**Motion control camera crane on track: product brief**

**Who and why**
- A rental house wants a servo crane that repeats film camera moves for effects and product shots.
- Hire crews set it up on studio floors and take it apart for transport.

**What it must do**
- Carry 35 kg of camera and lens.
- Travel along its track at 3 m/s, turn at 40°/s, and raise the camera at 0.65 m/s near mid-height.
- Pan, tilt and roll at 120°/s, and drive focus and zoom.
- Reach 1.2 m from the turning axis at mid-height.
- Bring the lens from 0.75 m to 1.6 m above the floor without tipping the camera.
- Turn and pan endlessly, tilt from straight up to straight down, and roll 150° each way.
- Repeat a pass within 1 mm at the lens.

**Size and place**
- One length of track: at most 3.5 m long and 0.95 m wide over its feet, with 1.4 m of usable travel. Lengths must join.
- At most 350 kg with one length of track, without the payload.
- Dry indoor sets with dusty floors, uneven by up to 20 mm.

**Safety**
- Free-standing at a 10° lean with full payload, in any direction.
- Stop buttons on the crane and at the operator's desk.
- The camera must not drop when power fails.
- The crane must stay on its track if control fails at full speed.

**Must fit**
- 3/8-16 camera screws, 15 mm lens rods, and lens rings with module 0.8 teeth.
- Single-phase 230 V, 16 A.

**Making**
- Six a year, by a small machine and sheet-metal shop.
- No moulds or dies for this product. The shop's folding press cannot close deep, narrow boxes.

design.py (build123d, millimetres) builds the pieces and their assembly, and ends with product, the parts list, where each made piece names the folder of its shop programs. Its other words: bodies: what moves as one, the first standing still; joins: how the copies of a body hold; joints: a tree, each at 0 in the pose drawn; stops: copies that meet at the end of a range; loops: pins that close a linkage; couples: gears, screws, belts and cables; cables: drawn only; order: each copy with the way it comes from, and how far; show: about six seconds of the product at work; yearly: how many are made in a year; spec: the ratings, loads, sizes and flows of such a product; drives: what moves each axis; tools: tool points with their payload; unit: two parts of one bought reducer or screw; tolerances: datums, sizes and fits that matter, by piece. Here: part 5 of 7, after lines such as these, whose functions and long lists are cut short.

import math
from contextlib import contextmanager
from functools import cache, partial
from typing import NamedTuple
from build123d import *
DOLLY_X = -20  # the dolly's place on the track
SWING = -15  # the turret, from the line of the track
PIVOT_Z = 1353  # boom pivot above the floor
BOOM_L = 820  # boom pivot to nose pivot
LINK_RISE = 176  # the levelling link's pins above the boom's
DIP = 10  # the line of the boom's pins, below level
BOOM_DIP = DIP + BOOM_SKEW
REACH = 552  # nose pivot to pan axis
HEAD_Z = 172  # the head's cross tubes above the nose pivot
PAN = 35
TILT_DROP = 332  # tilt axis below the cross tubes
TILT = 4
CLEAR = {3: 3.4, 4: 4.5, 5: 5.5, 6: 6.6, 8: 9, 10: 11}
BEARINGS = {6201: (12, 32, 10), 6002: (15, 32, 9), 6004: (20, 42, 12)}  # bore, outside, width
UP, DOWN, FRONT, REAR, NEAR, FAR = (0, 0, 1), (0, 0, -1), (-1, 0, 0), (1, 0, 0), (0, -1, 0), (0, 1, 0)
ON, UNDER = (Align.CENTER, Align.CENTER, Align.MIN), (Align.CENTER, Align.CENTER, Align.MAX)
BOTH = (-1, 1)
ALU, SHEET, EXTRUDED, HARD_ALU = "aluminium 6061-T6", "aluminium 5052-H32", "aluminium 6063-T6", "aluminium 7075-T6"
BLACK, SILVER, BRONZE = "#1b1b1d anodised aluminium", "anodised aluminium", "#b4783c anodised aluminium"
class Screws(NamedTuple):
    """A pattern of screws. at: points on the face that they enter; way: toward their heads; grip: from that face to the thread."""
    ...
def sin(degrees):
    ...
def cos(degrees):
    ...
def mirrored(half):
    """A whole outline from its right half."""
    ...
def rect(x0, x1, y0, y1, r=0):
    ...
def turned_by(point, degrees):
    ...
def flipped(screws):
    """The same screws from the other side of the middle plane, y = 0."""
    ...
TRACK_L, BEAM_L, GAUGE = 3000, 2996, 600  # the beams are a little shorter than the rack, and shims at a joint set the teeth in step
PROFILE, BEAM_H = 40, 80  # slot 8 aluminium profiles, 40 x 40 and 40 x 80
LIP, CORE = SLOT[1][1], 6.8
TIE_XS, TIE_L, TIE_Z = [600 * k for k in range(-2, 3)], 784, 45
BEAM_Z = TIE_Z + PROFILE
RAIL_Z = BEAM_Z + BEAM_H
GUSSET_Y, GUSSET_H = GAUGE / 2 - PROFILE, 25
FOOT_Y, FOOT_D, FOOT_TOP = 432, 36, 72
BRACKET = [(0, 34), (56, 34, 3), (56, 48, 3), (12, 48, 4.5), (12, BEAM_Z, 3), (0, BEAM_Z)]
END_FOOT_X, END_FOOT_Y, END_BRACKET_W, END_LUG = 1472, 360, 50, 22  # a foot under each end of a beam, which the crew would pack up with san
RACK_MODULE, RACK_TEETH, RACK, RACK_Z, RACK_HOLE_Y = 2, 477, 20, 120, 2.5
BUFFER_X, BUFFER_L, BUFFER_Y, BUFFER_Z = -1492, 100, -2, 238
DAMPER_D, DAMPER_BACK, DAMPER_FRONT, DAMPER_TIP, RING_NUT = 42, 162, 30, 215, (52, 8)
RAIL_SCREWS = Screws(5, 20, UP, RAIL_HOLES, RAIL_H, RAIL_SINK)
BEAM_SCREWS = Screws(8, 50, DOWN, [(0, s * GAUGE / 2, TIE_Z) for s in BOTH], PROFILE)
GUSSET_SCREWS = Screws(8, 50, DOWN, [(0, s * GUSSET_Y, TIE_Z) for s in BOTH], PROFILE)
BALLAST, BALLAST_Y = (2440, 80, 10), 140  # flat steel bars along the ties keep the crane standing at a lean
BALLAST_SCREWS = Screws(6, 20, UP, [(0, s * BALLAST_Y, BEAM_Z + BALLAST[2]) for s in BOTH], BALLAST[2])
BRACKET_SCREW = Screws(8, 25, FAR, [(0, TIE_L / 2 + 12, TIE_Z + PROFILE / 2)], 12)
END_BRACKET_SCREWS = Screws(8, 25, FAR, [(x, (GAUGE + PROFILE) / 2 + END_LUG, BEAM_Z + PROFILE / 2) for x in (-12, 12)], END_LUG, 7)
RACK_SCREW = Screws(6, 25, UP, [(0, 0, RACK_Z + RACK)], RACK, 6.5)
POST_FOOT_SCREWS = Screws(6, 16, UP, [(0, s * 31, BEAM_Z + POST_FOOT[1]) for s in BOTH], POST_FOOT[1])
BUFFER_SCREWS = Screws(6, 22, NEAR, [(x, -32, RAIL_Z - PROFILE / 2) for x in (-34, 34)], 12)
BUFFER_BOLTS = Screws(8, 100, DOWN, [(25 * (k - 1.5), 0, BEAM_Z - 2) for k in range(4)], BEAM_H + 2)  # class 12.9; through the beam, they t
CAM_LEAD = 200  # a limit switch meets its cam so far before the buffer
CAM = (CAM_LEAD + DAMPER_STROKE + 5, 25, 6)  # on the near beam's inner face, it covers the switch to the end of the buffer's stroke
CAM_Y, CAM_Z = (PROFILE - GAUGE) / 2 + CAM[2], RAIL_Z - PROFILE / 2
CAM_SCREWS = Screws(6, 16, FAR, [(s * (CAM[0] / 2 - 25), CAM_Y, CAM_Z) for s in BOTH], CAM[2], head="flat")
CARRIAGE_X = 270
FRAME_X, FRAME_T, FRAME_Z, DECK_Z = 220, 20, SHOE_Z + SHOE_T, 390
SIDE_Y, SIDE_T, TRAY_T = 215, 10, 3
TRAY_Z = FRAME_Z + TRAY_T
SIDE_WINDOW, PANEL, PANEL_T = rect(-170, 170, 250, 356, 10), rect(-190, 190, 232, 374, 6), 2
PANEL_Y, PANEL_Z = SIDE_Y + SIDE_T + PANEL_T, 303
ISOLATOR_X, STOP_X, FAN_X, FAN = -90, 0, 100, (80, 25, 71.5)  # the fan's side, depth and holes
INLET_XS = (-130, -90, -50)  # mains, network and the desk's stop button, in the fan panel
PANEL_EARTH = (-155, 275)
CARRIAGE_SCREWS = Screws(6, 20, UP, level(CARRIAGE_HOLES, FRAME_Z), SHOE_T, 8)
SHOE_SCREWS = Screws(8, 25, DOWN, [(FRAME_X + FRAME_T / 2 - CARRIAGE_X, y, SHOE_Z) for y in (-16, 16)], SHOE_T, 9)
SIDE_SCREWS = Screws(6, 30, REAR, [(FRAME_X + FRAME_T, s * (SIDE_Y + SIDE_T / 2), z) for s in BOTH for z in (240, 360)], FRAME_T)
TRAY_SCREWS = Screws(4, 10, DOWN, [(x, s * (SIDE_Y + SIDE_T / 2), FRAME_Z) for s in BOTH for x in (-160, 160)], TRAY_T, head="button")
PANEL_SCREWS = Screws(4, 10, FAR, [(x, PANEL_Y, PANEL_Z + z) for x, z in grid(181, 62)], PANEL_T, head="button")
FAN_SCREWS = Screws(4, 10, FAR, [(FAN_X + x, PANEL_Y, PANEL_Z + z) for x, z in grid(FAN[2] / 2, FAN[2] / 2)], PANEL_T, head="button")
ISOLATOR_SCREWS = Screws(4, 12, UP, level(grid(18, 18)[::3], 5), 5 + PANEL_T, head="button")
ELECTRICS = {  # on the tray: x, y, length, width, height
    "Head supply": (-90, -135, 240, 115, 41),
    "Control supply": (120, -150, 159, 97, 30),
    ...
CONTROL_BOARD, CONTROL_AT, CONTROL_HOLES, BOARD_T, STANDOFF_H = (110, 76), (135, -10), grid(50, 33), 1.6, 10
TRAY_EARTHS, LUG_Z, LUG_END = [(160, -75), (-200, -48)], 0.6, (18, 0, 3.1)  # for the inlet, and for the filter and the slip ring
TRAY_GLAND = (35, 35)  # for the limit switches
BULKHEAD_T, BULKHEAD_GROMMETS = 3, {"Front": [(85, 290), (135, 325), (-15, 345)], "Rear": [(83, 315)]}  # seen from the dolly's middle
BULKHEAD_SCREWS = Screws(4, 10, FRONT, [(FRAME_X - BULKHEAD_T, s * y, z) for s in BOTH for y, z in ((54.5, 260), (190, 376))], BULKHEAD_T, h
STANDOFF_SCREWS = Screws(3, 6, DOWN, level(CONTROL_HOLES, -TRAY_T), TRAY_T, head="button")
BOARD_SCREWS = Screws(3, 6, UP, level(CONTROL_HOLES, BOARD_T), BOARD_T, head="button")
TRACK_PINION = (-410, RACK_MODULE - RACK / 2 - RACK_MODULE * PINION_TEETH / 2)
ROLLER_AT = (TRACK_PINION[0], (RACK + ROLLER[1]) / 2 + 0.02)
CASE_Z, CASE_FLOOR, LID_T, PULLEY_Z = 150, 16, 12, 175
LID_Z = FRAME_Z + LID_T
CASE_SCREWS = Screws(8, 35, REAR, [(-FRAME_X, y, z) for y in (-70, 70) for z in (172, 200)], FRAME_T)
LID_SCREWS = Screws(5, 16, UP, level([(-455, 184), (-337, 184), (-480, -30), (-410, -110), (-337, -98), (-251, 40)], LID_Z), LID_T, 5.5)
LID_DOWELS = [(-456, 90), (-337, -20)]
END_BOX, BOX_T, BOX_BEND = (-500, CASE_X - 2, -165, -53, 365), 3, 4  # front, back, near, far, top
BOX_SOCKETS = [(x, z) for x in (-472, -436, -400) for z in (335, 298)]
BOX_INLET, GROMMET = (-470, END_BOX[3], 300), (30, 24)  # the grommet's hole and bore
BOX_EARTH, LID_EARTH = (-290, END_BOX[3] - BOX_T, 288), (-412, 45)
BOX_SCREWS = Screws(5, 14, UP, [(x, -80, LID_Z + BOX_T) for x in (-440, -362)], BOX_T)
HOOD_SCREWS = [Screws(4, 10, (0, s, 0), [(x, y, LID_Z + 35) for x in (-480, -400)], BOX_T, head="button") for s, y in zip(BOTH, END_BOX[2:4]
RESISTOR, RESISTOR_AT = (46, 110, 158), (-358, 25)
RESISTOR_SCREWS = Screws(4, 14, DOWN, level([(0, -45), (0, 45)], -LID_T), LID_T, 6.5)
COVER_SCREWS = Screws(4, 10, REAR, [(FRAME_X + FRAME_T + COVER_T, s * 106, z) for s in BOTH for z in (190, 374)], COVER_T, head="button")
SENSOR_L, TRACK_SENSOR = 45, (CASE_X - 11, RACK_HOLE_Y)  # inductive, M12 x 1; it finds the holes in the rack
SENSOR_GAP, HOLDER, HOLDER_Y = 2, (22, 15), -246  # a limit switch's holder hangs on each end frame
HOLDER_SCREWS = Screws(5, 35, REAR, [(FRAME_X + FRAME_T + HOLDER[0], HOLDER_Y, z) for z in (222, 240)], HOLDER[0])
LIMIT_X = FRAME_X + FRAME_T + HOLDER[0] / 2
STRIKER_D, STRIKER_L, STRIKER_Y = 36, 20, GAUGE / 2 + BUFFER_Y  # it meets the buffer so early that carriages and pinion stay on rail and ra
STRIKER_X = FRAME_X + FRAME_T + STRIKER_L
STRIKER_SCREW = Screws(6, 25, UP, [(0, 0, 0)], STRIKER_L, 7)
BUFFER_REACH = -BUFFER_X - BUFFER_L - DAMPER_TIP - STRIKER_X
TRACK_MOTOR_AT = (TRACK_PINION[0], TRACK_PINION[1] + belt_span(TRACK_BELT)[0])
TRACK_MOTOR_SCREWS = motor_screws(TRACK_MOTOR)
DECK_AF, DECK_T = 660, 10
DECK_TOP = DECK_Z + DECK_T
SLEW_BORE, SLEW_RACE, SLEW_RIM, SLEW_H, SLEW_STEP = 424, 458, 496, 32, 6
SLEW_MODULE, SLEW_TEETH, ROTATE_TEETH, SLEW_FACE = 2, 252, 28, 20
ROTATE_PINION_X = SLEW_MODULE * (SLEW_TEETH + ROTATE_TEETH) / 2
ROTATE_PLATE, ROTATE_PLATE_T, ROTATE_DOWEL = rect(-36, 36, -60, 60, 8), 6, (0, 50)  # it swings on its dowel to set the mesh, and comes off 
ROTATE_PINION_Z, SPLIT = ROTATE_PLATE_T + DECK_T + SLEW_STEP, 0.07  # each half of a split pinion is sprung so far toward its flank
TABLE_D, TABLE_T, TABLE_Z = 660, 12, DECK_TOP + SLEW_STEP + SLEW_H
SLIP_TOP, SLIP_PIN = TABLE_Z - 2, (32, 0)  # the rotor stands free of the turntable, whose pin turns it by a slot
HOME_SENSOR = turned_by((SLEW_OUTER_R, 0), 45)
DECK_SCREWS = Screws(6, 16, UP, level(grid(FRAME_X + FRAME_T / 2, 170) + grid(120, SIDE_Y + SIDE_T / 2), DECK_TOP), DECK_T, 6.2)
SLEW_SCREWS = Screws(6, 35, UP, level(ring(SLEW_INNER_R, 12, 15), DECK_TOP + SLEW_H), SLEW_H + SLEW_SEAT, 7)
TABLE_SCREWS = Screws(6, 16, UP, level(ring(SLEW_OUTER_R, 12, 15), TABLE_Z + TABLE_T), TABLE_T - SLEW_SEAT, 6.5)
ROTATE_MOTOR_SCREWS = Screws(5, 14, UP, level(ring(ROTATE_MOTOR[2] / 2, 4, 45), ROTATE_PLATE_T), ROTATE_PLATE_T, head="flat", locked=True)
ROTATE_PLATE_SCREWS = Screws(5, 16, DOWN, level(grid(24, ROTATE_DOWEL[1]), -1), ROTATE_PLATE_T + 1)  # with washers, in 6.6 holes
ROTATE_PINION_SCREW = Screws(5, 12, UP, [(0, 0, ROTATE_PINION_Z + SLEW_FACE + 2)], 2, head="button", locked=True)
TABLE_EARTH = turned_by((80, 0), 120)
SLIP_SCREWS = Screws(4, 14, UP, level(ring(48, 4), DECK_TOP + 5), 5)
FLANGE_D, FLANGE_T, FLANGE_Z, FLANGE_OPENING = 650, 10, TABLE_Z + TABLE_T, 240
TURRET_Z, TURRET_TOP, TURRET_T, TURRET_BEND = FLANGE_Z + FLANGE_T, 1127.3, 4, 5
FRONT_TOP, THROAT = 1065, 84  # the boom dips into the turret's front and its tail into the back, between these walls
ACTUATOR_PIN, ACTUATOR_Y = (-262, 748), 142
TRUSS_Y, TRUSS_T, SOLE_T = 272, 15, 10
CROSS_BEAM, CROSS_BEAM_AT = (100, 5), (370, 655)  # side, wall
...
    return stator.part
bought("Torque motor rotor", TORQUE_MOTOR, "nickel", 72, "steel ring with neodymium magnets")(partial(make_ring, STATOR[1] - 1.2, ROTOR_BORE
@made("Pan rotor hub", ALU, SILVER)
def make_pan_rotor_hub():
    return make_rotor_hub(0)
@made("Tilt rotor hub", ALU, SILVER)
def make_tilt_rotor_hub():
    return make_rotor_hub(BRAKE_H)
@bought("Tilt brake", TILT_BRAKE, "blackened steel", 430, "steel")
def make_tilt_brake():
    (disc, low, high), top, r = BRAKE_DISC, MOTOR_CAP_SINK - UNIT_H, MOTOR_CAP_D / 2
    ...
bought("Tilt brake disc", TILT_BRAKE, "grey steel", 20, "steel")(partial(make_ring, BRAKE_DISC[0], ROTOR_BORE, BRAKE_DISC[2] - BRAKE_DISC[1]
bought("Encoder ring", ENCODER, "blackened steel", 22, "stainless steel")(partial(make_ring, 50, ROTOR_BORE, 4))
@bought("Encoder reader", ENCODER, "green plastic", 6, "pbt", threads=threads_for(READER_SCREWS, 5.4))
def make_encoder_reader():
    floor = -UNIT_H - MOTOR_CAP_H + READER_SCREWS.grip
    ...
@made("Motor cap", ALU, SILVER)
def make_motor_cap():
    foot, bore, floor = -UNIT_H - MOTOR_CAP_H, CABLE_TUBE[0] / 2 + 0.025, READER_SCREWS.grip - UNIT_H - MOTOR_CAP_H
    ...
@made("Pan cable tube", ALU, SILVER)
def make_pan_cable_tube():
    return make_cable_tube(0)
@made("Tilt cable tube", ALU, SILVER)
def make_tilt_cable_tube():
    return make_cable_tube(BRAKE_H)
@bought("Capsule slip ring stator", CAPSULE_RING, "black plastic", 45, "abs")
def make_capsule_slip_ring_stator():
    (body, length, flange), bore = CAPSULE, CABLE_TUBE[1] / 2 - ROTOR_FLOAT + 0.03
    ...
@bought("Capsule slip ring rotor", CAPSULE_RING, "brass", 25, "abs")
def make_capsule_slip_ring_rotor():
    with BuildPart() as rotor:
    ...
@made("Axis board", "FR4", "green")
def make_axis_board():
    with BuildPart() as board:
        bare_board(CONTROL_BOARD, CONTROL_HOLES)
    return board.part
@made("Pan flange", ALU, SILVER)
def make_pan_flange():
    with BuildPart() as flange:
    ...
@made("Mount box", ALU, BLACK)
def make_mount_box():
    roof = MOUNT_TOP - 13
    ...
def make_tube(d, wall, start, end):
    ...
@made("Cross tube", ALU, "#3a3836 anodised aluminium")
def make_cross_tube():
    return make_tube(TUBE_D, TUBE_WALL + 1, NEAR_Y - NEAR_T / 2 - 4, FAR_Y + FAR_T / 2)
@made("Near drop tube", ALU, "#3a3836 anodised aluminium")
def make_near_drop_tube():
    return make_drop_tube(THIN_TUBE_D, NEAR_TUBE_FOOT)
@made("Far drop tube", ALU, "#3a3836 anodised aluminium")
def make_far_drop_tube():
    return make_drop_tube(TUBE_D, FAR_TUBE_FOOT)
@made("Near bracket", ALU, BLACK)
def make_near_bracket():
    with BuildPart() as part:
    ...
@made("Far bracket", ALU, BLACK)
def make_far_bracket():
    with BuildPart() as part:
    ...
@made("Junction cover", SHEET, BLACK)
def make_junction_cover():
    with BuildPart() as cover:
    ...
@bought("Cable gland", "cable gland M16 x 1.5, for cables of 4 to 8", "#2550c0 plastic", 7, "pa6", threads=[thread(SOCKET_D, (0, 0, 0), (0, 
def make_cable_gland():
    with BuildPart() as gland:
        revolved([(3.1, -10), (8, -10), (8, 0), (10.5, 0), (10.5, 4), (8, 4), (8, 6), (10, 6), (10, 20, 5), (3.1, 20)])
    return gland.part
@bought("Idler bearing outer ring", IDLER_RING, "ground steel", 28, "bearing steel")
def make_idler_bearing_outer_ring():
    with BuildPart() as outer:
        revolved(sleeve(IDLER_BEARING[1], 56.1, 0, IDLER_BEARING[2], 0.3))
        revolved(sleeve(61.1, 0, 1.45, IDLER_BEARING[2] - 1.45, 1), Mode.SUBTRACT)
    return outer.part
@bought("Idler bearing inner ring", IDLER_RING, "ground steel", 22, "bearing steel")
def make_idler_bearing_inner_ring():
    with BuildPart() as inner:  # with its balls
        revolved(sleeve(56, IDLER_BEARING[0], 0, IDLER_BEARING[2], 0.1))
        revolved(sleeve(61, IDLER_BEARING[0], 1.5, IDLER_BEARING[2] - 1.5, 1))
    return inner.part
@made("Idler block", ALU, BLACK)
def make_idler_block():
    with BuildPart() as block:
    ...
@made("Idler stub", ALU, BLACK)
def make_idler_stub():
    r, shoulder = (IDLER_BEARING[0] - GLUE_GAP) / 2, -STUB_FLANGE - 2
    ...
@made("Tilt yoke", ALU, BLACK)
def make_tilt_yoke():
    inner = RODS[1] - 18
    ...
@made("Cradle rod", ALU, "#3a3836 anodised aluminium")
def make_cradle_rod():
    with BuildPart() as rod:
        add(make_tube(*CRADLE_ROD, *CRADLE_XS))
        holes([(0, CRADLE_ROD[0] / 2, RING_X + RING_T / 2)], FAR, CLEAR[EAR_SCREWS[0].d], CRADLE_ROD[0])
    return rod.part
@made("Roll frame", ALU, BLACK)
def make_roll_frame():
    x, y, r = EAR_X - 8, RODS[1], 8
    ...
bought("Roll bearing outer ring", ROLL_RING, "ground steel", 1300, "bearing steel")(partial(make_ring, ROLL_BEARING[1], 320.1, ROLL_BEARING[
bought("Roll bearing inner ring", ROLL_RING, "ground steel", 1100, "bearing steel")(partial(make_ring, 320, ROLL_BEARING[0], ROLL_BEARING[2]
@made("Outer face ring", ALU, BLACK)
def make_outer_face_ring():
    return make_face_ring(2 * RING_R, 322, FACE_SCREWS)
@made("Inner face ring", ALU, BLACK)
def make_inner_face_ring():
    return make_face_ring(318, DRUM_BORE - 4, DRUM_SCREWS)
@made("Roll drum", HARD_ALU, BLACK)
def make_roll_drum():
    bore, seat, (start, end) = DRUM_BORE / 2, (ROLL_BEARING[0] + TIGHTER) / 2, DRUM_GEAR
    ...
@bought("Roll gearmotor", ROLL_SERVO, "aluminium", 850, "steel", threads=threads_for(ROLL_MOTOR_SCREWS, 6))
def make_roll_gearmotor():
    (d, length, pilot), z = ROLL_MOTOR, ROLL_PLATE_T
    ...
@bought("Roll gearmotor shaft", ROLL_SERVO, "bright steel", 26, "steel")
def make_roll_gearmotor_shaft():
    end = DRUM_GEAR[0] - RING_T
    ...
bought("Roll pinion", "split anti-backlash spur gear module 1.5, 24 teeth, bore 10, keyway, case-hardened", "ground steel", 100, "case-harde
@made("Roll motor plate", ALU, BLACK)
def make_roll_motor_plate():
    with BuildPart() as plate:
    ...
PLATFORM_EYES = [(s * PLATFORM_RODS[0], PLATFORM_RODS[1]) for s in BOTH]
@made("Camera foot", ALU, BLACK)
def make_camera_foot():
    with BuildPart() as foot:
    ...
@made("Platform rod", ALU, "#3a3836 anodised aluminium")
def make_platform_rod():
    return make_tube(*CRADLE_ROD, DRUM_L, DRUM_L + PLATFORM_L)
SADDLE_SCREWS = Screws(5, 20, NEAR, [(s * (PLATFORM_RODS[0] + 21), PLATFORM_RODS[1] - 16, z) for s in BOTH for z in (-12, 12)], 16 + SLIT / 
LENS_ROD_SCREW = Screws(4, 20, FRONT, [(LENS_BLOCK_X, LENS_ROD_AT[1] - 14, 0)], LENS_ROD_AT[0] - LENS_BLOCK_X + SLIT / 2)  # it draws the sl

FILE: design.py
STACK_SCREWS = CAMERA_PLATE_SCREWS._replace(way=FAR, at=[(b, c, a) for a, b, c in CAMERA_PLATE_SCREWS.at])


@made("Camera saddle", ALU, BLACK)
def make_camera_saddle():
    (rod, y), x = PLATFORM_RODS, PLATFORM_RODS[0] + PLATFORM_EAR
    with BuildPart() as saddle:
        with BuildSketch():
            outline(mirrored([(18, y - 8, 10), (rod - 10, y - 19, 10), (rod + 7, y - 19, 10), (x, y - 9, 3), (x, SADDLE_TOP, 3)]))
            circles(PLATFORM_EYES, CRADLE_ROD[0] + TUBE_PLAY)
            slits(x, y, rod)
        extrude(amount=SADDLE_T / 2, both=True)
        clearance(SADDLE_SCREWS._replace(grip=SADDLE_SCREWS.grip - SLIT))
        tapped(SADDLE_SCREWS, SADDLE_TOP - y - SLIT / 2)
        tapped(STACK_SCREWS)
    return saddle.part


@made("Camera riser", ALU, BLACK)
def make_camera_riser():
    with BuildPart() as riser:
        with BuildSketch():
            RectangleRounded(SADDLE_T, RISER[0], 3)
            circles([p[:2] for p in CAMERA_PLATE_SCREWS.at], CLEAR[CAMERA_PLATE_SCREWS.d])
            RectangleRounded(16, RISER[0] - 16, 5, mode=Mode.SUBTRACT)
        extrude(amount=RISER[1])
    return riser.part


@made("Lens rod block", ALU, BLACK)
def make_lens_rod_block():
    foot, x, (rod_x, rod_y) = LENS_BLOCK_TOP - LENS_BLOCK_H, RISER[0] / 2, LENS_ROD_AT
    with BuildPart() as block:
        with BuildSketch():
            outline([(x, foot), (x, LENS_BLOCK_TOP), (LENS_BLOCK_X, LENS_BLOCK_TOP, 3), (LENS_BLOCK_X, foot, 2)])
            circles([LENS_ROD_AT], LENS_ROD + TUBE_PLAY)
            outline(rect(rod_x - SLIT / 2, rod_x + SLIT / 2, foot - 1, rod_y), Mode.SUBTRACT)
            circles([(0, LENS_DRIVER_Y)], 25)
        extrude(amount=SADDLE_T / 2, both=True)
        holes(STACK_SCREWS.deep(CAMERA_PLATE[2]), FAR, CLEAR[STACK_SCREWS.d], LENS_BLOCK_H)
        clamp(LENS_ROD_SCREW)
        tapped(LENS_DRIVER_SCREWS)
    return block.part


@bought("Lens driver", "two-axis servo driver for lens motors, 24 V 2 A, CAN, with outlets for the camera", "dark grey plastic", 45, "aluminium")
def make_lens_driver():
    with BuildPart() as driver:
        with Locations(((RISER[0] + LENS_DRIVER[0]) / 2, LENS_DRIVER_Y, 0)):
            Box(*LENS_DRIVER)
        clearance(LENS_DRIVER_SCREWS)
    return driver.part


CAMERA_SCREW_XS, CAMERA_THREAD, CAMERA_SCREW_L, CAMERA_TAPPED = (36, 61), (9.525, 1.5875), 22, 12  # 3/8-16 UNC, ISO 1222


@made("Camera plate", ALU, BLACK)
def make_camera_plate():
    with BuildPart() as plate:
        with BuildSketch(xy(CAMERA_Z)):
            outline(rect(-30, CAMERA_PLATE[0] - 30, -CAMERA_PLATE[1] / 2, CAMERA_PLATE[1] / 2, 8))
            with Locations((CAMERA_SCREW_XS[0] + 16, 0)):
                SlotCenterToCenter(32, 10, mode=Mode.SUBTRACT)
        extrude(amount=-CAMERA_PLATE[2])
        clearance(CAMERA_PLATE_SCREWS)
    return plate.part


@bought("Camera screw", "camera screw 3/8-16 UNC x 22, hexagon socket", "stainless steel", 18, "stainless steel", threads=[thread(CAMERA_THREAD[0], (0, 0, 0), (0, 0, -CAMERA_SCREW_L), True, CAMERA_THREAD[1])])
def make_camera_screw():
    r = CAMERA_THREAD[0] / 2
    with BuildPart() as screw:
        revolved([(0, -CAMERA_SCREW_L), (r - 0.8, -CAMERA_SCREW_L), (r, 0.8 - CAMERA_SCREW_L), (r, 0), (9, 0), (9, 5, 1.5), (0, 5)])
        hex_socket(5, 5, 3.5)
    return screw.part


@made("Lens rod", ALU, BLACK)
def make_lens_rod():
    return make_tube(LENS_ROD, LENS_ROD_WALL, SADDLE_T / 2 - LENS_ROD_L, SADDLE_T / 2)


CAMERA, LENS_GROOVE, LENS_GEAR_ANGLE = "cinema camera with zoom lens, geared focus and zoom rings", 76, 205


@bought("Camera", CAMERA, "black plastic", 1900, "magnesium alloy", threads=[thread(CAMERA_THREAD[0], (x, 0, CAMERA_Z), (x, 0, CAMERA_Z + CAMERA_TAPPED), pitch=CAMERA_THREAD[1]) for x in CAMERA_SCREW_XS])
def make_camera():
    with BuildPart() as camera:  # the crew brings it; it is listed with the crane since its lens rings are driven
        with BuildSketch(yz(-20)):
            outline(mirrored([(62, CAMERA_Z, 8), (62, 44, 14), (30, 46, 6), (20, 62, 6)]))
        extrude(amount=95)
        with facing([(-20, 0, 0)], FRONT):
            Cylinder(39.95, 128, align=ON)
        with facing([(x - 0.05, 0, 0) for x in LENS_RING_XS], REAR):
            Cylinder(40, 8.1, align=ON, mode=Mode.SUBTRACT)
            Cylinder(LENS_GROOVE / 2 - 0.05, 8.1, align=ON)
        holes([(-148, 0, 0)], FRONT, 70, 8)
        holes([(x, 0, CAMERA_Z) for x in CAMERA_SCREW_XS], DOWN, CAMERA_THREAD[0], CAMERA_TAPPED)
    return camera.part


@bought("Lens ring", CAMERA, "black plastic", 32, "aluminium")
def make_lens_ring():
    with BuildPart() as lens_ring:
        with BuildSketch():
            gear(LENS_MODULE, LENS_TEETH, LENS_GEAR_ANGLE, 0.05)
            Circle(LENS_GROOVE / 2, mode=Mode.SUBTRACT)
        extrude(amount=8)
    return lens_ring.part


LENS_MOTOR = "servo lens motor with encoder, 24 V 12 W, 1 N m, gear module 0.8, clamp for a 15 mm rod"
LENS_MOTOR_SCREW = Screws(4, 20, FRONT, [(LENS_ROD_AT[0] - 10, LENS_ROD_AT[1] - 14, 22)], 10 + SLIT / 2)
LENS_GEAR_AT = turned_by((LENS_MODULE * (LENS_TEETH + LENS_GEAR_TEETH) / 2, 0), LENS_GEAR_ANGLE)


@bought("Lens motor", LENS_MOTOR, "black plastic", 230, "aluminium", threads=threads_for(LENS_MOTOR_SCREW, 10 - SLIT / 2))
def make_lens_motor():
    x, y = LENS_ROD_AT
    with BuildPart() as motor:
        with BuildSketch(xy(9)):
            wrapped([(*LENS_GEAR_AT, 15), (*LENS_ROD_AT, 13)])
            outline(rect(x - 10, x + 10, y - 20, y, 2))
            circles([LENS_ROD_AT], LENS_ROD)
            outline(rect(x - SLIT / 2, x + SLIT / 2, y - 21, y), Mode.SUBTRACT)
        extrude(amount=26)
        clearance(LENS_MOTOR_SCREW._replace(grip=LENS_MOTOR_SCREW.grip - SLIT))
        tapped(LENS_MOTOR_SCREW, 10 - SLIT / 2)
        holes([(*LENS_GEAR_AT, 9)], DOWN, 8.1, 16)
    return motor.part


@bought("Lens motor gear", LENS_MOTOR, "stainless steel", 30, "stainless steel")
def make_lens_motor_gear():
    with BuildPart() as pinion:
        with BuildSketch():
            gear(LENS_MODULE, LENS_GEAR_TEETH, LENS_GEAR_ANGLE + 180 + 180 / LENS_GEAR_TEETH, 0.05)
        extrude(amount=8)
        Cylinder(4, 24.95, align=ON)
    return pinion.part


# ================================================================ Putting it together
COPIES, BODIES, JOINS, STEPS = {}, {"track": []}, [], [[]]

@cache
def shape(name):
    return MAKERS[name]()


def copies(name):
    return [shape(name).moved(place) for place in COPIES[name]]


def pointing(place, way):
    return [round(v, 4) + 0.0 for v in (place * Pos(way)).position - place.position]


def spot(place, point=(0, 0, 0)):
    return [round(v, 3) + 0.0 for v in (place * Pos(point)).position]


def aimed(point, way):
    return Plane(point, z_dir=way).location


def copy_of(name, body, place):
    COPIES.setdefault(name, []).append(place)
    BODIES.setdefault(body, []).append(f"{name}-{len(COPIES[name])}")
    return BODIES[body][-1]


def fit(name, body, places, way=UP, travel=60, **how):
    """Puts copies of a piece in; way, in the piece's own axes, is where each comes from."""
    names, steps = [], {}
    for place in places if isinstance(places, list) else [places]:
        names.append(copy_of(name, body, place))
        steps.setdefault(tuple(pointing(place, way)), []).append(names[-1])
    STEPS[-1] += [{"put": put, **(how or {"from": list(way), "travel": travel})} for way, put in steps.items()]
    return names if isinstance(places, list) else names[0]


def fit_unit(parts, place, way=UP, travel=60, also={}):
    """Puts the parts of one bought unit in: {piece: its body}, and also {piece: (its body, its own place)}."""
    names = [copy_of(name, body, place) for name, body in parts.items()] + [copy_of(name, *where) for name, where in also.items()]
    STEPS[-1].append({"put": names, "from": pointing(place, way), "travel": travel})
    return names


def fit_bearing(number, place, housing, shaft, way=UP):
    """Presses a ball bearing into a housing, from the name of the housing's copy and the body of the inner ring; gives the inner ring."""
    outer, inner = fit_unit({f"Bearing {number} outer ring": body_of(housing), f"Bearing {number} inner ring": shaft}, place, way, 40)
    join("press", housing, outer)
    return inner


def fit_spherical(size, place, housing, shaft):
    """Presses a spherical plain bearing in, from its +z; the place is its ball's centre."""
    outer, _ = fit_unit({f"Spherical bearing {size} outer ring": body_of(housing), f"Spherical bearing {size} inner ring": shaft}, place, UP, 40)
    join("press", housing, outer)


def screw_in(s, body, *frames, **how):
    if isinstance(s, list):
        return [name for one in s for name in screw_in(one, body, *frames)]
    locked = s.locked or s.grip - s.sink < s.d  # a short grip doesn't keep its tension
    name = f"{dict(cap='Cap', button='Button', flat='Countersunk')[s.head]} screw M{s.d}x{s.length}" + " with thread lock" * locked
    bought(name, f"{dict(cap='ISO4762', button='ISO7380', flat='ISO10642')[s.head]} M{s.d}x{s.length}", "blackened steel" if s.head != "button" else "stainless steel")(partial(make_screw, s.head, s.d, s.length))
    return fit(name, body, [frame * aimed(p, s.way) for frame in frames for p in s.deep(s.sink)], UP, s.length + s.sink + 2, **how)


def body_of(name):
    return next(body for body, names in BODIES.items() if name in names)


def join(how, first, *others):
    JOINS.extend([first, other, how] for other in others)


@contextmanager
def aside(name, frame, way=UP, travel=60, path=()):
    """What is fitted inside is built on the bench first, and goes in as one."""
    STEPS.append([])
    yield
    steps = STEPS.pop()
    move = {"path": [pointing(frame, leg) for leg in path]} if path else {"from": pointing(frame, way), "travel": travel}
    STEPS[-1] += [{"group": name, "steps": steps}, {"put": [f"@{name}"], **move}]


HALF_TURN = Rot(0, 0, 180)
TRACK = Location()
DOLLY = Pos(DOLLY_X, 0, 0)
TURRET = DOLLY * Rot(0, 0, SWING)
BOOM = TURRET * Pos(0, 0, PIVOT_Z) * Rot(0, -BOOM_DIP, 0)
LINK = TURRET * Pos(0, 0, PIVOT_Z + LINK_RISE) * Rot(0, -BOOM_DIP, 0)
NOSE = TURRET * Pos(-BOOM_L * cos(DIP), 0, PIVOT_Z - BOOM_L * sin(DIP))
ACTUATOR = TURRET * Pos(ACTUATOR_PIN[0], ACTUATOR_Y, ACTUATOR_PIN[1]) * Rot(0, -ACTUATOR_LEAN, 0)
CARRIER = BOOM * Pos(TAIL_PIN[0], 0, TAIL_PIN[1]) * Rot(0, BOOM_DIP - CARRIER_RISE, 0)
MOUNT = NOSE * Pos(-REACH, 0, HEAD_Z)
HEAD = MOUNT * Rot(0, 0, PAN)
CRADLE = HEAD * Pos(0, 0, -TILT_DROP) * Rot(0, -TILT, 0)


TIES = [Pos(x, 0, 0) for x in TIE_XS]
TIE_ENDS = [tie * turn for turn in (Location(), HALF_TURN) for tie in TIES]
RAILS = [Pos(0, s * GAUGE / 2, RAIL_Z) for s in BOTH]
BEAM_ENDS = [turn * Pos(s * END_FOOT_X, 0, 0) for turn in (Location(), HALF_TURN) for s in BOTH]
FEET = [end * Pos(0, FOOT_Y, 0) for end in TIE_ENDS] + [end * Pos(0, END_FOOT_Y, 0) for end in BEAM_ENDS]
POSTS = [tie * Pos(0, RACK_HOLE_Y, 0) for tie in TIES]
CAMS = [Pos(s * (BUFFER_REACH + LIMIT_X - CAM_LEAD + CAM[0] / 2), 0, 0) for s in BOTH]
BUFFERS = [Pos(s * (BUFFER_X + BUFFER_L / 2), GAUGE / 2, 0) for s in (1, -1)]


def lay_track():
    pads = fit("Floor pad", "track", [foot * Pos(0, -15, 0) for foot in FEET])
    with aside("track section", TRACK, UP, 100):
        fit("Rail beam", "track", [rail * Pos(0, 0, -BEAM_H / 2) for rail in RAILS])
        fit("Slot nut M8", "track", [end * Pos(0, GAUGE / 2, BEAM_Z + LIP) * Rot(180, 0, 0) for end in TIE_ENDS], REAR, TRACK_L)
        fit("Cross tie", "track", TIES, DOWN)
        fit("Slot nut M6", "track", [post * Pos(x, y, BEAM_Z - LIP) * Rot(0, 0, 90) for post in POSTS for x, y, _ in POST_FOOT_SCREWS.at], REAR, TIE_L / 2 + 60)
        fit("Slot nut M6", "track", [tie * Pos(0, s * BALLAST_Y, BEAM_Z - LIP) * Rot(0, 0, s * 90) for tie in TIES for s in BOTH], REAR, TIE_L / 2)
        screw_in(BEAM_SCREWS, "track", *TIES)
        fit("Gusset", "track", [end * Pos(0, GUSSET_Y, BEAM_Z) for end in TIE_ENDS], UP, 100)
        screw_in(GUSSET_SCREWS, "track", *TIES)
        fit("Ballast bar", "track", [Pos(0, s * BALLAST_Y, 0) for s in BOTH])
        screw_in(BALLAST_SCREWS, "track", *TIES)
        fit("Foot bracket", "track", TIE_ENDS, FAR)
        screw_in(BRACKET_SCREW, "track", *TIE_ENDS)
        fit("Slot nut M8", "track", [end * Pos(p) * Rot(-90, 0, 0) for end in BEAM_ENDS for p in END_BRACKET_SCREWS.deep(END_LUG + LIP)], REAR, TRACK_L)
        fit("End bracket", "track", BEAM_ENDS, FAR)
        screw_in(END_BRACKET_SCREWS, "track", *BEAM_ENDS)
        feet = fit("Levelling foot", "track", FEET, DOWN)
        fit("Lock nut M10", "track", [foot * Pos(0, 0, BRACKET[2][1]) for foot in FEET], UP, 30)
        fit("Slot nut M6", "track", [cam * Pos(p) * Rot(-90, 0, 0) for cam in CAMS for p in CAM_SCREWS.deep(CAM[2] + LIP)], REAR, TRACK_L)
        fit("Limit cam", "track", CAMS, FAR, 20)
        screw_in(CAM_SCREWS, "track", *CAMS)
        fit("Slot nut M5", "track", [rail * Pos(p[0], 0, -LIP) for rail in RAILS for p in RAIL_SCREWS.at], REAR, TRACK_L)
        rails = fit("Track rail", "track", RAILS)
        screw_in(RAIL_SCREWS, "track", *RAILS)
        for rail, tape in zip(rails, fit("Rail cover strip", "track", RAILS, UP, 10)):
            join("glue", rail, tape)
        fit("Rack post", "track", POSTS)
        screw_in(POST_FOOT_SCREWS, "track", *POSTS)
        fit("Rack", "track", TRACK)
        screw_in(RACK_SCREW, "track", *POSTS)
        fit("Track carriage", "dolly", [DOLLY * rail * Pos(s * CARRIAGE_X, 0, 0) for rail in RAILS for s in BOTH], REAR, 1750)
        fit_buffers()
    for foot, pad in zip(feet, pads):
        join("rests", foot, pad)


def fit_buffers():
    for block, s in zip(BUFFERS, (1, -1)):
        axis = block * aimed((s * BUFFER_L / 2, BUFFER_Y, BUFFER_Z), (s, 0, 0))
        fit("Slot nut M6", "track", [block * Pos(p) * Rot(90, 0, 0) for p in BUFFER_SCREWS.deep(12 + LIP)], (-s, 0, 0), 150)
        fit("Buffer block", "track", block)
        screw_in(BUFFER_SCREWS, "track", block)
        fit("Large washer M8", "track", [block * Pos(p) for p in BUFFER_BOLTS.at], DOWN, 10)
        screw_in(BUFFER_BOLTS, "track", block)
        fit("Buffer damper", "track", axis, DOWN, 335)
        fit("Buffer ring nut", "track", axis, UP, 225)
        fit("Buffer ring nut", "track", axis * Pos(0, 0, -BUFFER_L - RING_NUT[1]), DOWN, 175)


SHOES = [DOLLY * turn * Pos(CARRIAGE_X, s * GAUGE / 2, 0) for turn in (Location(), HALF_TURN) for s in BOTH]
DOLLY_SIDES = [DOLLY, DOLLY * HALF_TURN]
PANEL_STUDS = [side * Plane((PANEL_EARTH[0], PANEL_Y - PANEL_T, PANEL_EARTH[1]), x_dir=REAR, z_dir=NEAR).location for side in DOLLY_SIDES]
PINION_SHAFT = DOLLY * Pos(*TRACK_PINION, 0) * Rot(0, 0, 90)
TRACK_SERVO_AT = DOLLY * Pos(*TRACK_MOTOR_AT, LID_Z) * Rot(0, 0, 90)
BACK_UP = DOLLY * aimed((*ROLLER_AT, CASE_Z), DOWN)
LID_STUD = DOLLY * Pos(*LID_EARTH, LID_Z) * Rot(0, 0, -90)
BOX_STUD = DOLLY * Plane(BOX_EARTH, x_dir=UP, z_dir=NEAR).location
HOLDERS = [DOLLY, DOLLY * Pos(0, 2 * HOLDER_Y, 0) * HALF_TURN]
LIMIT_SWITCHES = [DOLLY * aimed((s * LIMIT_X, CAM_Y + SENSOR_GAP, CAM_Z), FAR) for s in BOTH]
STRIKERS = [DOLLY * aimed((s * STRIKER_X, STRIKER_Y, BUFFER_Z), (s, 0, 0)) for s in BOTH]


def plug_in(body, places, panel=0, socket="Socket", plug="Plug"):
    """Sockets in tapped holes, or with nuts behind a thin panel; then their plugs."""
    fit(socket, body, places, UP, 20)
    if panel:
        fit("Socket nut", body, [place * Pos(0, 0, -panel - 4) for place in places], DOWN, 20)
    fit(plug, body, places, UP, 15)


def fit_sensor(body, tip, nut, way=UP):
    """A proximity switch in a tapped hole, with its lock nut so far behind its tip."""
    fit("Proximity switch", body, tip, way, SENSOR_L)
    fit("Sensor nut", body, tip * Pos(0, 0, nut), way, SENSOR_L)


def fit_pulley(name, body, place, way=DOWN):
    head, radius = PULLEYS[name]
    fit(name, body, place, way, 45)
    fit("Set screw M5x6 with thread lock", body, place * aimed(head, FRONT), UP, round(radius))


def screw_motor(screws, body, place):
    fit("Washer M5", body, [place * Pos(p) for p in screws.deep(1)], UP, 10)
    screw_in(screws, body, place)


def fit_earth_stud(body, place, thickness):
    """A screw from behind, with a toothed washer that bites through the anodising, the wires' lug and a nut."""
    length = next(n for n in (12, 16, 20) if n >= thickness + 8)
    name = f"Earth stud M5x{length}"
    bought(name, f"ISO7380 M5x{length}", "stainless steel")(partial(make_screw, "button", 5, length))
    fit(name, body, place * aimed((0, 0, -thickness), DOWN), UP, 30)
    for piece, z in (("Toothed lock washer", 0), ("Earth lug", LUG_Z), ("Earth nut", LUG_Z + 0.8)):
        fit(piece, body, place * Pos(0, 0, z), UP, 20)


def build_track_drive():
    case = fit("Belt case", "dolly", DOLLY)
    fit_sensor("dolly", DOLLY * Pos(*TRACK_SENSOR, CASE_Z - 8), 4, DOWN)
    dowels = fit("Dowel pin", "dolly", [DOLLY * Pos(x, y, FRAME_Z - 7) for x, y in LID_DOWELS], UP, 15)
    lower = fit_bearing(6004, PINION_SHAFT * Pos(0, 0, CASE_Z + CASE_FLOOR - BEARINGS[6004][2]), case, "track pinion")
    with aside("pinion shaft", PINION_SHAFT, UP, 100):
        shaft = fit("Pinion shaft", "track pinion", PINION_SHAFT)
        fit("Parallel key", "track pinion", PINION_SHAFT * Pos(0, 0, KEY_ZS[1]), REAR, 10)
        fit_pulley("Pinion pulley", "track pinion", PINION_SHAFT * Pos(0, 0, PULLEY_Z), UP)
    fit("Pinion spacer", "track pinion", PINION_SHAFT * Pos(0, 0, CASE_Z + CASE_FLOOR - BEARINGS[6004][2] - 7), DOWN, 40)
    fit("Parallel key", "track pinion", PINION_SHAFT * Pos(0, 0, KEY_ZS[0]), REAR, 10)
    fit("Track pinion", "track pinion", PINION_SHAFT * Pos(0, 0, PINION_Z), DOWN, 30)
    fit("Large washer M8", "track pinion", PINION_SHAFT * Pos(PINION_SCREW.at[0]), DOWN, 10)
    screw_in(PINION_SCREW, "track pinion", PINION_SHAFT)
    fit("Pivot sleeve", "dolly", BACK_UP, UP, 40)
    fit_unit({"Back-up roller tyre": "back-up roller", "Back-up roller hub": "dolly"}, BACK_UP * Pos(0, 0, SLEEVE_L), UP, 30)
    fit(SHOULDER_SCREW, "dolly", BACK_UP * Pos(0, 0, PIVOT_NIP), UP, 40)
    fit("Track belt", "dolly", PINION_SHAFT * Pos(0, 0, PULLEY_Z), in_place="wound")  # endless: it is laid over the pinion's pulley, and the motor's is hooked into it
    with aside("belt case lid", DOLLY, UP, 60):
        lid = fit("Belt case lid", "dolly", DOLLY)
        upper = fit_bearing(6002, PINION_SHAFT * Pos(0, 0, FRAME_Z), lid, "track pinion", DOWN)
        fit_earth_stud("dolly", LID_STUD, LID_T)
        fit("Braking resistor", "dolly", DOLLY * Pos(*RESISTOR_AT, LID_Z))
        screw_in(RESISTOR_SCREWS, "dolly", DOLLY * Pos(*RESISTOR_AT, LID_Z))
    screw_in(LID_SCREWS, "dolly", DOLLY)
    with aside("track motor", DOLLY, UP, 60):
        fit_unit({"Track motor stator": "dolly", "Track motor rotor": "track motor"}, TRACK_SERVO_AT)
        fit_pulley("Track motor pulley", "track motor", TRACK_SERVO_AT * Pos(0, 0, PULLEY_Z - LID_Z))
    screw_motor(TRACK_MOTOR_SCREWS, "dolly", TRACK_SERVO_AT)
    join("press", shaft, lower, upper)
    join("press", case, *dowels)


def build_dolly():
    with aside("dolly", DOLLY, (0, 0, 1), 120):
        fit("Dolly side plate", "dolly", DOLLY_SIDES)
        fit("Dolly end frame", "dolly", DOLLY_SIDES, REAR)
        screw_in(SIDE_SCREWS, "dolly", *DOLLY_SIDES)
        fit("Dolly shoe", "dolly", SHOES, DOWN)
        screw_in(SHOE_SCREWS, "dolly", *SHOES)
        with aside("track drive", DOLLY, FRONT, 60):
            build_track_drive()
        fit("Dolly tray", "dolly", DOLLY, DOWN, 80)
        screw_in([TRAY_SCREWS, CASE_SCREWS], "dolly", DOLLY)
        fit("Cable gland", "dolly", DOLLY * aimed((*TRAY_GLAND, FRAME_Z), DOWN), UP, 15)
        fit("Socket nut", "dolly", DOLLY * Pos(*TRAY_GLAND, TRAY_Z), UP, 20)
        for (end, places), side in zip(BULKHEAD_GROMMETS.items(), DOLLY_SIDES[::-1]):
            with aside(f"{end.lower()} bulkhead", side, FRONT, 30):
                join("snap", fit(f"{end} bulkhead", "dolly", side), *fit("Grommet", "dolly", [side * aimed((FRAME_X, y, z), REAR) for y, z in places], UP, 10))
            screw_in(BULKHEAD_SCREWS, "dolly", side)
        for place in TRAY_EARTHS:
            fit_earth_stud("dolly", DOLLY * Pos(*place, TRAY_Z), TRAY_T)
        for name, (x, y, *_) in ELECTRICS.items():
            fit(name, "dolly", DOLLY * Pos(x, y, TRAY_Z), UP, 180)
            screw_in(box_screws(name), "dolly", DOLLY * Pos(x, y, TRAY_Z))
        board = DOLLY * Pos(*CONTROL_AT, TRAY_Z)
        fit("Standoff", "dolly", [board * Pos(x, y, 0) for x, y in CONTROL_HOLES], UP, 180)
        screw_in(STANDOFF_SCREWS, "dolly", board)
        fit("Control board", "dolly", board * Pos(0, 0, STANDOFF_H), UP, 180)
        screw_in(BOARD_SCREWS, "dolly", board * Pos(0, 0, STANDOFF_H))
    screw_in(CARRIAGE_SCREWS, "dolly", *SHOES)
    fit("Buffer striker", "dolly", STRIKERS, UP, 20)
    screw_in(STRIKER_SCREW, "dolly", *STRIKERS)
    for end, holder, switch in zip(("rear", "front"), HOLDERS, LIMIT_SWITCHES[::-1]):
        with aside(f"{end} limit switch", holder, REAR, 100):
            fit("Limit switch holder", "dolly", holder)
            fit_sensor("dolly", switch, HOLDER_FACE[1] - CAM_Y - SENSOR_GAP - 4, DOWN)
    screw_in(HOLDER_SCREWS, "dolly", *HOLDERS)
    with aside("switch panel", DOLLY, FAR, 60):
        isolator, stop = (DOLLY * Pos(x, PANEL_Y, PANEL_Z) * Rot(-90, 0, 0) for x in (ISOLATOR_X, STOP_X))
        fit("Switch panel", "dolly", DOLLY)
        fit_earth_stud("dolly", PANEL_STUDS[0], PANEL_T)
        fit("Isolator switch", "dolly", isolator, DOWN, 20)
        fit("Isolator knob", "dolly", isolator, UP, 20)
        screw_in(ISOLATOR_SCREWS, "dolly", isolator)
        fit("Emergency stop button", "dolly", stop)
        fit("Stop button nut", "dolly", stop * Pos(0, 0, -PANEL_T - 6), DOWN)
    with aside("fan panel", DOLLY, NEAR, 60):
        fit("Fan panel", "dolly", DOLLY_SIDES[1])
        fit_earth_stud("dolly", PANEL_STUDS[1], PANEL_T)
        fan = DOLLY_SIDES[1] * Pos(FAN_X, PANEL_Y - PANEL_T, PANEL_Z) * Rot(90, 0, 0)
        fit("Fan", "dolly", fan, UP, 20)
        screw_in(FAN_SCREWS, "dolly", DOLLY_SIDES[1])
        fit("Finger guard", "dolly", fan, UP, 10)
        screw_in(GUARD_SCREWS, "dolly", fan)
        mains, *signals = (DOLLY_SIDES[1] * aimed((x, PANEL_Y, PANEL_Z), FAR) for x in INLET_XS)
        plug_in("dolly", [mains], PANEL_T, "Mains inlet", "Mains connector")
        plug_in("dolly", signals, PANEL_T)
    screw_in(PANEL_SCREWS, "dolly", *DOLLY_SIDES)
    with aside("end box tray", DOLLY, UP, 180):
        tray = fit("End box tray", "dolly", DOLLY)
        join("press", tray, *fit("Clinch nut M4", "dolly", [DOLLY * aimed(p, -Vector(s.way)) for s in HOOD_SCREWS for p in s.deep(2 * BOX_T)], UP, 10))
    screw_in(BOX_SCREWS, "dolly", DOLLY)
    with aside("end box hood", DOLLY, UP, 60):
        hood = fit("End box hood", "dolly", DOLLY)
        wall = fit("End box wall", "dolly", DOLLY, FAR)
        join("weld", hood, wall, fit("End box front", "dolly", DOLLY, FRONT))
        fit_earth_stud("dolly", BOX_STUD, BOX_T)
        join("snap", wall, fit("Grommet", "dolly", DOLLY * aimed(BOX_INLET, FAR), UP, 10))
        plug_in("dolly", [DOLLY * aimed((x, END_BOX[2], z), NEAR) for x, z in BOX_SOCKETS], BOX_T)
    screw_in(HOOD_SCREWS, "dolly", DOLLY)


TURRET_SIDES = [TURRET, TURRET * HALF_TURN]
HATCH_PLACE = TURRET * HATCH_AT.location
LIFT_DRIVE, HATCH_RESISTOR = (HATCH_PLACE * Plane((x, 0, 0), x_dir=FAR, z_dir=DOWN).location for x in (HATCH_DRIVE_X, HATCH_RESISTOR_X))
HATCH_STUD = HATCH_PLACE * Plane((*HATCH_EARTH, 0), x_dir=REAR, z_dir=DOWN).location
BACK_STUD = TURRET * Plane(BACK_EARTH, x_dir=NEAR, z_dir=-Vector(BACK_WAY)).location
ROTATE_DRIVE = DOLLY * Pos(ROTATE_PINION_X, 0, DECK_Z - ROTATE_PLATE_T)


def build_rotate_ring():
    with aside("deck", DOLLY, UP, 230):
        join("press", fit("Deck", "dolly", DOLLY), fit("Dowel pin", "dolly", ROTATE_DRIVE * Pos(*ROTATE_DOWEL, 1), DOWN, 20))
        with aside("rotate drive", DOLLY, DOWN, 50):
            fit("Rotate motor plate", "dolly", ROTATE_DRIVE)
            fit_unit({"Rotate gearmotor": "dolly", "Rotate gearmotor shaft": "rotate pinion"}, ROTATE_DRIVE, DOWN)
            screw_in(ROTATE_MOTOR_SCREWS, "dolly", ROTATE_DRIVE)
            fit("Rotate pinion", "rotate pinion", ROTATE_DRIVE * Pos(0, 0, ROTATE_PINION_Z))
            fit("Shaft end washer", "rotate pinion", ROTATE_DRIVE * Pos(0, 0, ROTATE_PINION_Z + SLEW_FACE), UP, 10)
            screw_in(ROTATE_PINION_SCREW, "rotate pinion", ROTATE_DRIVE)
        fit("Washer M5", "dolly", [ROTATE_DRIVE * Pos(p) for p in ROTATE_PLATE_SCREWS.at], DOWN, 10)
        screw_in(ROTATE_PLATE_SCREWS, "dolly", ROTATE_DRIVE)
        fit_sensor("dolly", DOLLY * aimed((*HOME_SENSOR, DECK_TOP + SLEW_STEP - 1.5), DOWN), DECK_T + SLEW_STEP - 1.5)
    screw_in(DECK_SCREWS, "dolly", DOLLY)
    with aside("rotate drive cover", DOLLY, REAR, 180):
        join("weld", fit("Rotate drive cover", "dolly", DOLLY), fit("Rotate drive cover lid", "dolly", DOLLY))
    screw_in(COVER_SCREWS, "dolly", DOLLY)
    fit_unit({"Slewing bearing inner ring": "dolly"}, DOLLY, also={"Slewing bearing gear ring": ("turret", TURRET)})
    screw_in(SLEW_SCREWS, "dolly", DOLLY)
    fit_unit({"Base slip ring stator": "dolly"}, DOLLY, UP, 120, also={"Base slip ring rotor": ("turret", TURRET)})
    screw_in(SLIP_SCREWS, "dolly", DOLLY)
    with aside("turntable", TURRET, UP, 60):
        table = fit("Turntable", "turret", TURRET)
        join("weld", table, fit("Turntable skirt", "turret", TURRET, DOWN))
        join("press", table, fit("Dowel pin", "turret", TURRET * Pos(*SLIP_PIN, SLIP_TOP - 4), DOWN, 20))
        fit_earth_stud("turret", TURRET * Pos(*TABLE_EARTH, FLANGE_Z), TABLE_T)
    screw_in(TABLE_SCREWS, "turret", TURRET)


def build_turret():
    with aside("turret", TURRET, UP, 160):  # TIG welded
        flange = fit("Turret flange", "turret", TURRET)
        back = fit("Turret back", "turret", TURRET)
        walls = fit("Recess wall", "turret", [TURRET * Pos(0, y, 0) for y in (-THROAT, THROAT + TURRET_T)])
        shells = [fit("Near turret shell", "turret", TURRET, NEAR), fit("Far turret shell", "turret", TURRET, FAR)]
        front = fit("Turret front", "turret", TURRET, FRONT)
        cap = fit("Turret cap", "turret", TURRET)
        struts = [fit(name, "turret", TURRET, FRONT) for name in ("Near strut", "Far strut")]
        glands = [TURRET * aimed(p, GLAND_WAY) for p in TURRET_GLANDS]
        fit("Cable gland", "turret", glands, UP, 40)
        fit("Socket nut", "turret", [place * Pos(0, 0, -TURRET_T - 4) for place in glands], path=[pointing(glands[0], (0, 0, -45)), [0, 0, -600]])
        plug_in("turret", [TURRET * aimed(p, BACK_WAY) for p in BACK_SOCKETS], TURRET_T)
        fit_earth_stud("turret", BACK_STUD, TURRET_T)
    join("weld", flange, back, front, *shells, *struts)
    join("weld", back, *walls, *shells)
    join("weld", cap, back, *shells, *walls)
    join("weld", front, *shells, struts[0])
    join("weld", shells[0], walls[0])
    join("weld", shells[1], walls[1], struts[1])
    with aside("rear frame", TURRET, UP, 720):  # TIG welded
        beam = fit("Frame cross beam", "turret", TURRET * Pos(CROSS_BEAM_AT[0], 0, CROSS_BEAM_AT[1]))
        for s, y, turn in ((-1, -TRUSS_Y, 180), (1, TRUSS_Y + TRUSS_T, 0)):
            truss = fit("Frame truss", "turret", TURRET * Pos(0, y, 0), (0, s, 0))
            join("weld", truss, beam, fit("Frame sole", "turret", TURRET * Pos(0, 0, TURRET_Z + SOLE_T / 2) * Rot(turn, 0, 0), (0, 0, -s)))
    screw_in([SOLE_SCREWS, FLANGE_SCREWS.only(lambda x, y, z: x < -1 or abs(y) < 1)], "turret", TURRET)
    with aside("hatch", TURRET, HATCH_WAY, 150):
        fit("Turret hatch", "turret", HATCH_PLACE)
        fit_earth_stud("turret", HATCH_STUD, HATCH_T)
        fit("Lift braking resistor", "turret", HATCH_RESISTOR)
        screw_in(LIFT_RESISTOR_SCREWS, "turret", HATCH_RESISTOR)
        fit("Servo drive", "turret", LIFT_DRIVE)
        screw_in(box_screws("Servo drive"), "turret", LIFT_DRIVE)
    screw_in(HATCH_SCREWS, "turret", HATCH_PLACE)
    fit("Cheek block", "turret", TURRET)
    screw_in(BLOCK_SCREWS, "turret", TURRET)


def across(frame, point, side, y=0):
    """A place on the y axis through this point of a frame, looking out to that side."""
    return frame * aimed((point[0], side * y, point[1]), (0, side, 0))


def fit_pivot(places, housings, body):
    """A shoulder screw through a ball bearing and a sleeve into the piece that swings."""
    for place, housing in zip(places, housings):
        fit("Pivot sleeve", body, place, UP, 40)
        fit_bearing(6201, place * Pos(0, 0, SLEEVE_L), housing, body)
        fit(SHOULDER_SCREW, body, place * Pos(0, 0, PIVOT_NIP), UP, 40)


def cap_axle(end, body):
    fit("Large washer M8", body, end)
    screw_in(AXLE_END_SCREW, body, end)


def fit_tapers(hub, point, axle, body):
    outers = [across(BOOM, point, s, HUB_L / 2 - TAPER[2]) for s in BOTH]
    rings = [fit_unit({"Taper roller bearing outer ring": "boom", "Taper roller bearing inner ring": body}, place, UP, 30) for place in outers]
    join("press", hub, *[outer for outer, _ in rings])
    fit("Pivot shield", body, [across(BOOM, point, s, HUB_L / 2) for s in BOTH], UP, 40)
    fit(axle, body, across(BOOM, point, -1), DOWN, 220)

def build_boom():
    cheeks = [fit("Cheek", "turret", TURRET, FAR)]
    screw_in(CHEEK_SCREWS, "turret", TURRET)
    with aside("boom", BOOM, NEAR, 250):  # TIG welded, then bored
        near = fit("Near boom shell", "boom", BOOM)
        boss = fit("Trunnion boss", "boom", across(BOOM, TRUNNION, 1), UP, 60)
        ribs = fit("Boom rib", "boom", [BOOM * Pos(x, 0, 0) for x in RIB_XS], FAR, 100)
        hubs = fit("Boom hub", "boom", [across(BOOM, point, 1) for point in ((0, 0), NOSE_PIN)])
        far = fit("Far boom shell", "boom", BOOM, FAR, 100)
        floor = fit("Boom floor", "boom", BOOM, DOWN)
        tails = [fit("Near tail shell", "boom", BOOM, REAR), fit("Far tail shell", "boom", BOOM, REAR)]
        tail_floor = fit("Tail floor", "boom", BOOM, DOWN)
        end = fit("Tail end plate", "boom", BOOM, REAR)
        join("press", boss, fit("Trunnion pin", "boom", across(BOOM, TRUNNION, 1, TRUNNION_Y)))
        join("snap", floor, fit("Grommet", "boom", BOOM * aimed((*BOOM_INLET, -BOOM_EAVE), DOWN), UP, 10))
        fit("Tail eye", "boom", BOOM, REAR)
        screw_in(EYE_SCREWS, "boom", BOOM)
        fit_tapers(hubs[0], (0, 0), "Pivot axle", "turret")
        fit_tapers(hubs[1], NOSE_PIN, "Nose axle", "nose")
        fit("Nose lock nut", "nose", across(BOOM, NOSE_PIN, -1, HUB_L / 2 + SHIELD_T), UP, 30)
    join("weld", near, far, boss, floor, tails[0], *ribs, *hubs)
    join("weld", far, boss, floor, tails[1], *hubs)
    join("weld", tail_floor, floor, end, *tails)
    join("weld", tails[0], tails[1], end)
    join("weld", tails[1], end)
    cheeks.append(fit("Cheek", "turret", TURRET_SIDES[1], FAR))
    screw_in(CHEEK_SCREWS, "turret", TURRET_SIDES[1])
    caps = [across(TURRET, (0, PIVOT_Z), s, AXLE_CAP_Y) for s in BOTH]
    fit("Axle cap", "turret", caps)
    screw_in(AXLE_SCREW, "turret", *caps)
    fit("Cheek rim", "turret", TURRET_SIDES, FAR, 10)
    screw_in(RIM_SCREWS, "turret", *TURRET_SIDES)
    return cheeks[::-1]


ROD = TURRET * Pos((ROD_FROM + ROD_TO).X / 2, 0, PIVOT_Z + (ROD_FROM + ROD_TO).Y / 2) * Rot(0, 90 - math.degrees(math.atan2((ROD_TO - ROD_FROM).Y, (ROD_TO - ROD_FROM).X)), 0)
ROD_ENDS = [ROD * turn * Pos(0, 0, ROD_SPAN / 2) for turn in (Rot(0, 180, 0), Location())]


def build_link(cheeks, plates):
    with aside("link", LINK, UP, 120):
        with aside("steady rod", ROD, FAR, 20):
            fit("Steady rod", "rod", ROD)
            fit("Rod lock nut", "rod", [end * Pos(0, 0, -ROD_END[4] - 6) for end in ROD_ENDS], UP, 40)
            for end, body in zip(ROD_ENDS, ("link", "carrier")):
                fit_unit({"Rod end body": "rod", "Rod end ball": body}, end, UP, 30)
        fit("Rod pin", "link", across(LINK, HORNS[0], 1), UP, 100)
        fit("Rod pin sleeve", "link", [across(LINK, HORNS[0], s, ROD_END[3] / 2) for s in BOTH], UP, 80)
        fit("Link bar", "link", LINK * Pos(0, -LINK_Y, 0), NEAR)
        fit("Link cross bar", "link", [across(LINK, horn, 1) for horn in HORNS[1:]])
        fit("Link bar", "link", LINK * Pos(0, LINK_Y + LINK_T, 0), FAR)
        screw_in([HORN_SCREWS, flipped(HORN_SCREWS)], "link", LINK)
        fit("Link brace", "link", LINK, UP, 20)
        screw_in(BRACE_SCREWS, "link", LINK)
    fit_pivot([across(LINK, (0, 0), s, LINK_Y + LINK_T) for s in BOTH], cheeks, "link")
    for s, plate in zip(BOTH, plates):
        fit("Link axle sleeve", "link", across(LINK, NOSE_PIN, s, LINK_Y + LINK_T + 0.25), UP, 40)
        fit_spherical(LINK_AXLE[0], across(LINK, NOSE_PIN, s, LINK_BEARING_Y), plate, "link")
    fit("Link axle", "link", across(LINK, NOSE_PIN, 1), UP, 240)
    for s in BOTH:
        cap_axle(across(LINK, NOSE_PIN, s, LINK_AXLE_END), "link")


def build_carrier():
    with aside("carrier", CARRIER, REAR, 120):
        lugs = [fit(f"{side} carrier lug", "carrier", CARRIER) for side in ("Near", "Far")]
        fit("Carrier tray", "carrier", CARRIER)
        fit("Carrier mast", "carrier", CARRIER)
        fit("Large washer M8", "carrier", [CARRIER * Pos(p) for p in STRAP_SCREWS.deep(2)], UP, 10)
        screw_in([LUG_SCREWS, MAST_SCREWS, STRAP_SCREWS], "carrier", CARRIER)
        fit("Weight stud", "carrier", [CARRIER * Pos(WEIGHT_X, y, STUD_TOP) for y in STUD_YS], UP, 30)
        fit("Lock nut M10", "carrier", [CARRIER * aimed((WEIGHT_X, y, CARRIER_TOP - CARRIER_T), DOWN) for y in STUD_YS], UP, 15)
    fit_pivot([across(CARRIER, (0, 0), s, TAIL_EYE_W / 2) for s in BOTH], lugs, "boom")
    fit("Rod end spacer", "carrier", across(CARRIER, ROD_PIN, -1, -MAST_Y), REAR, 40)
    fit(SHOULDER_SCREW, "carrier", across(CARRIER, ROD_PIN, -1, ROD_END[3] / 2 - SHOULDER), UP, 45)
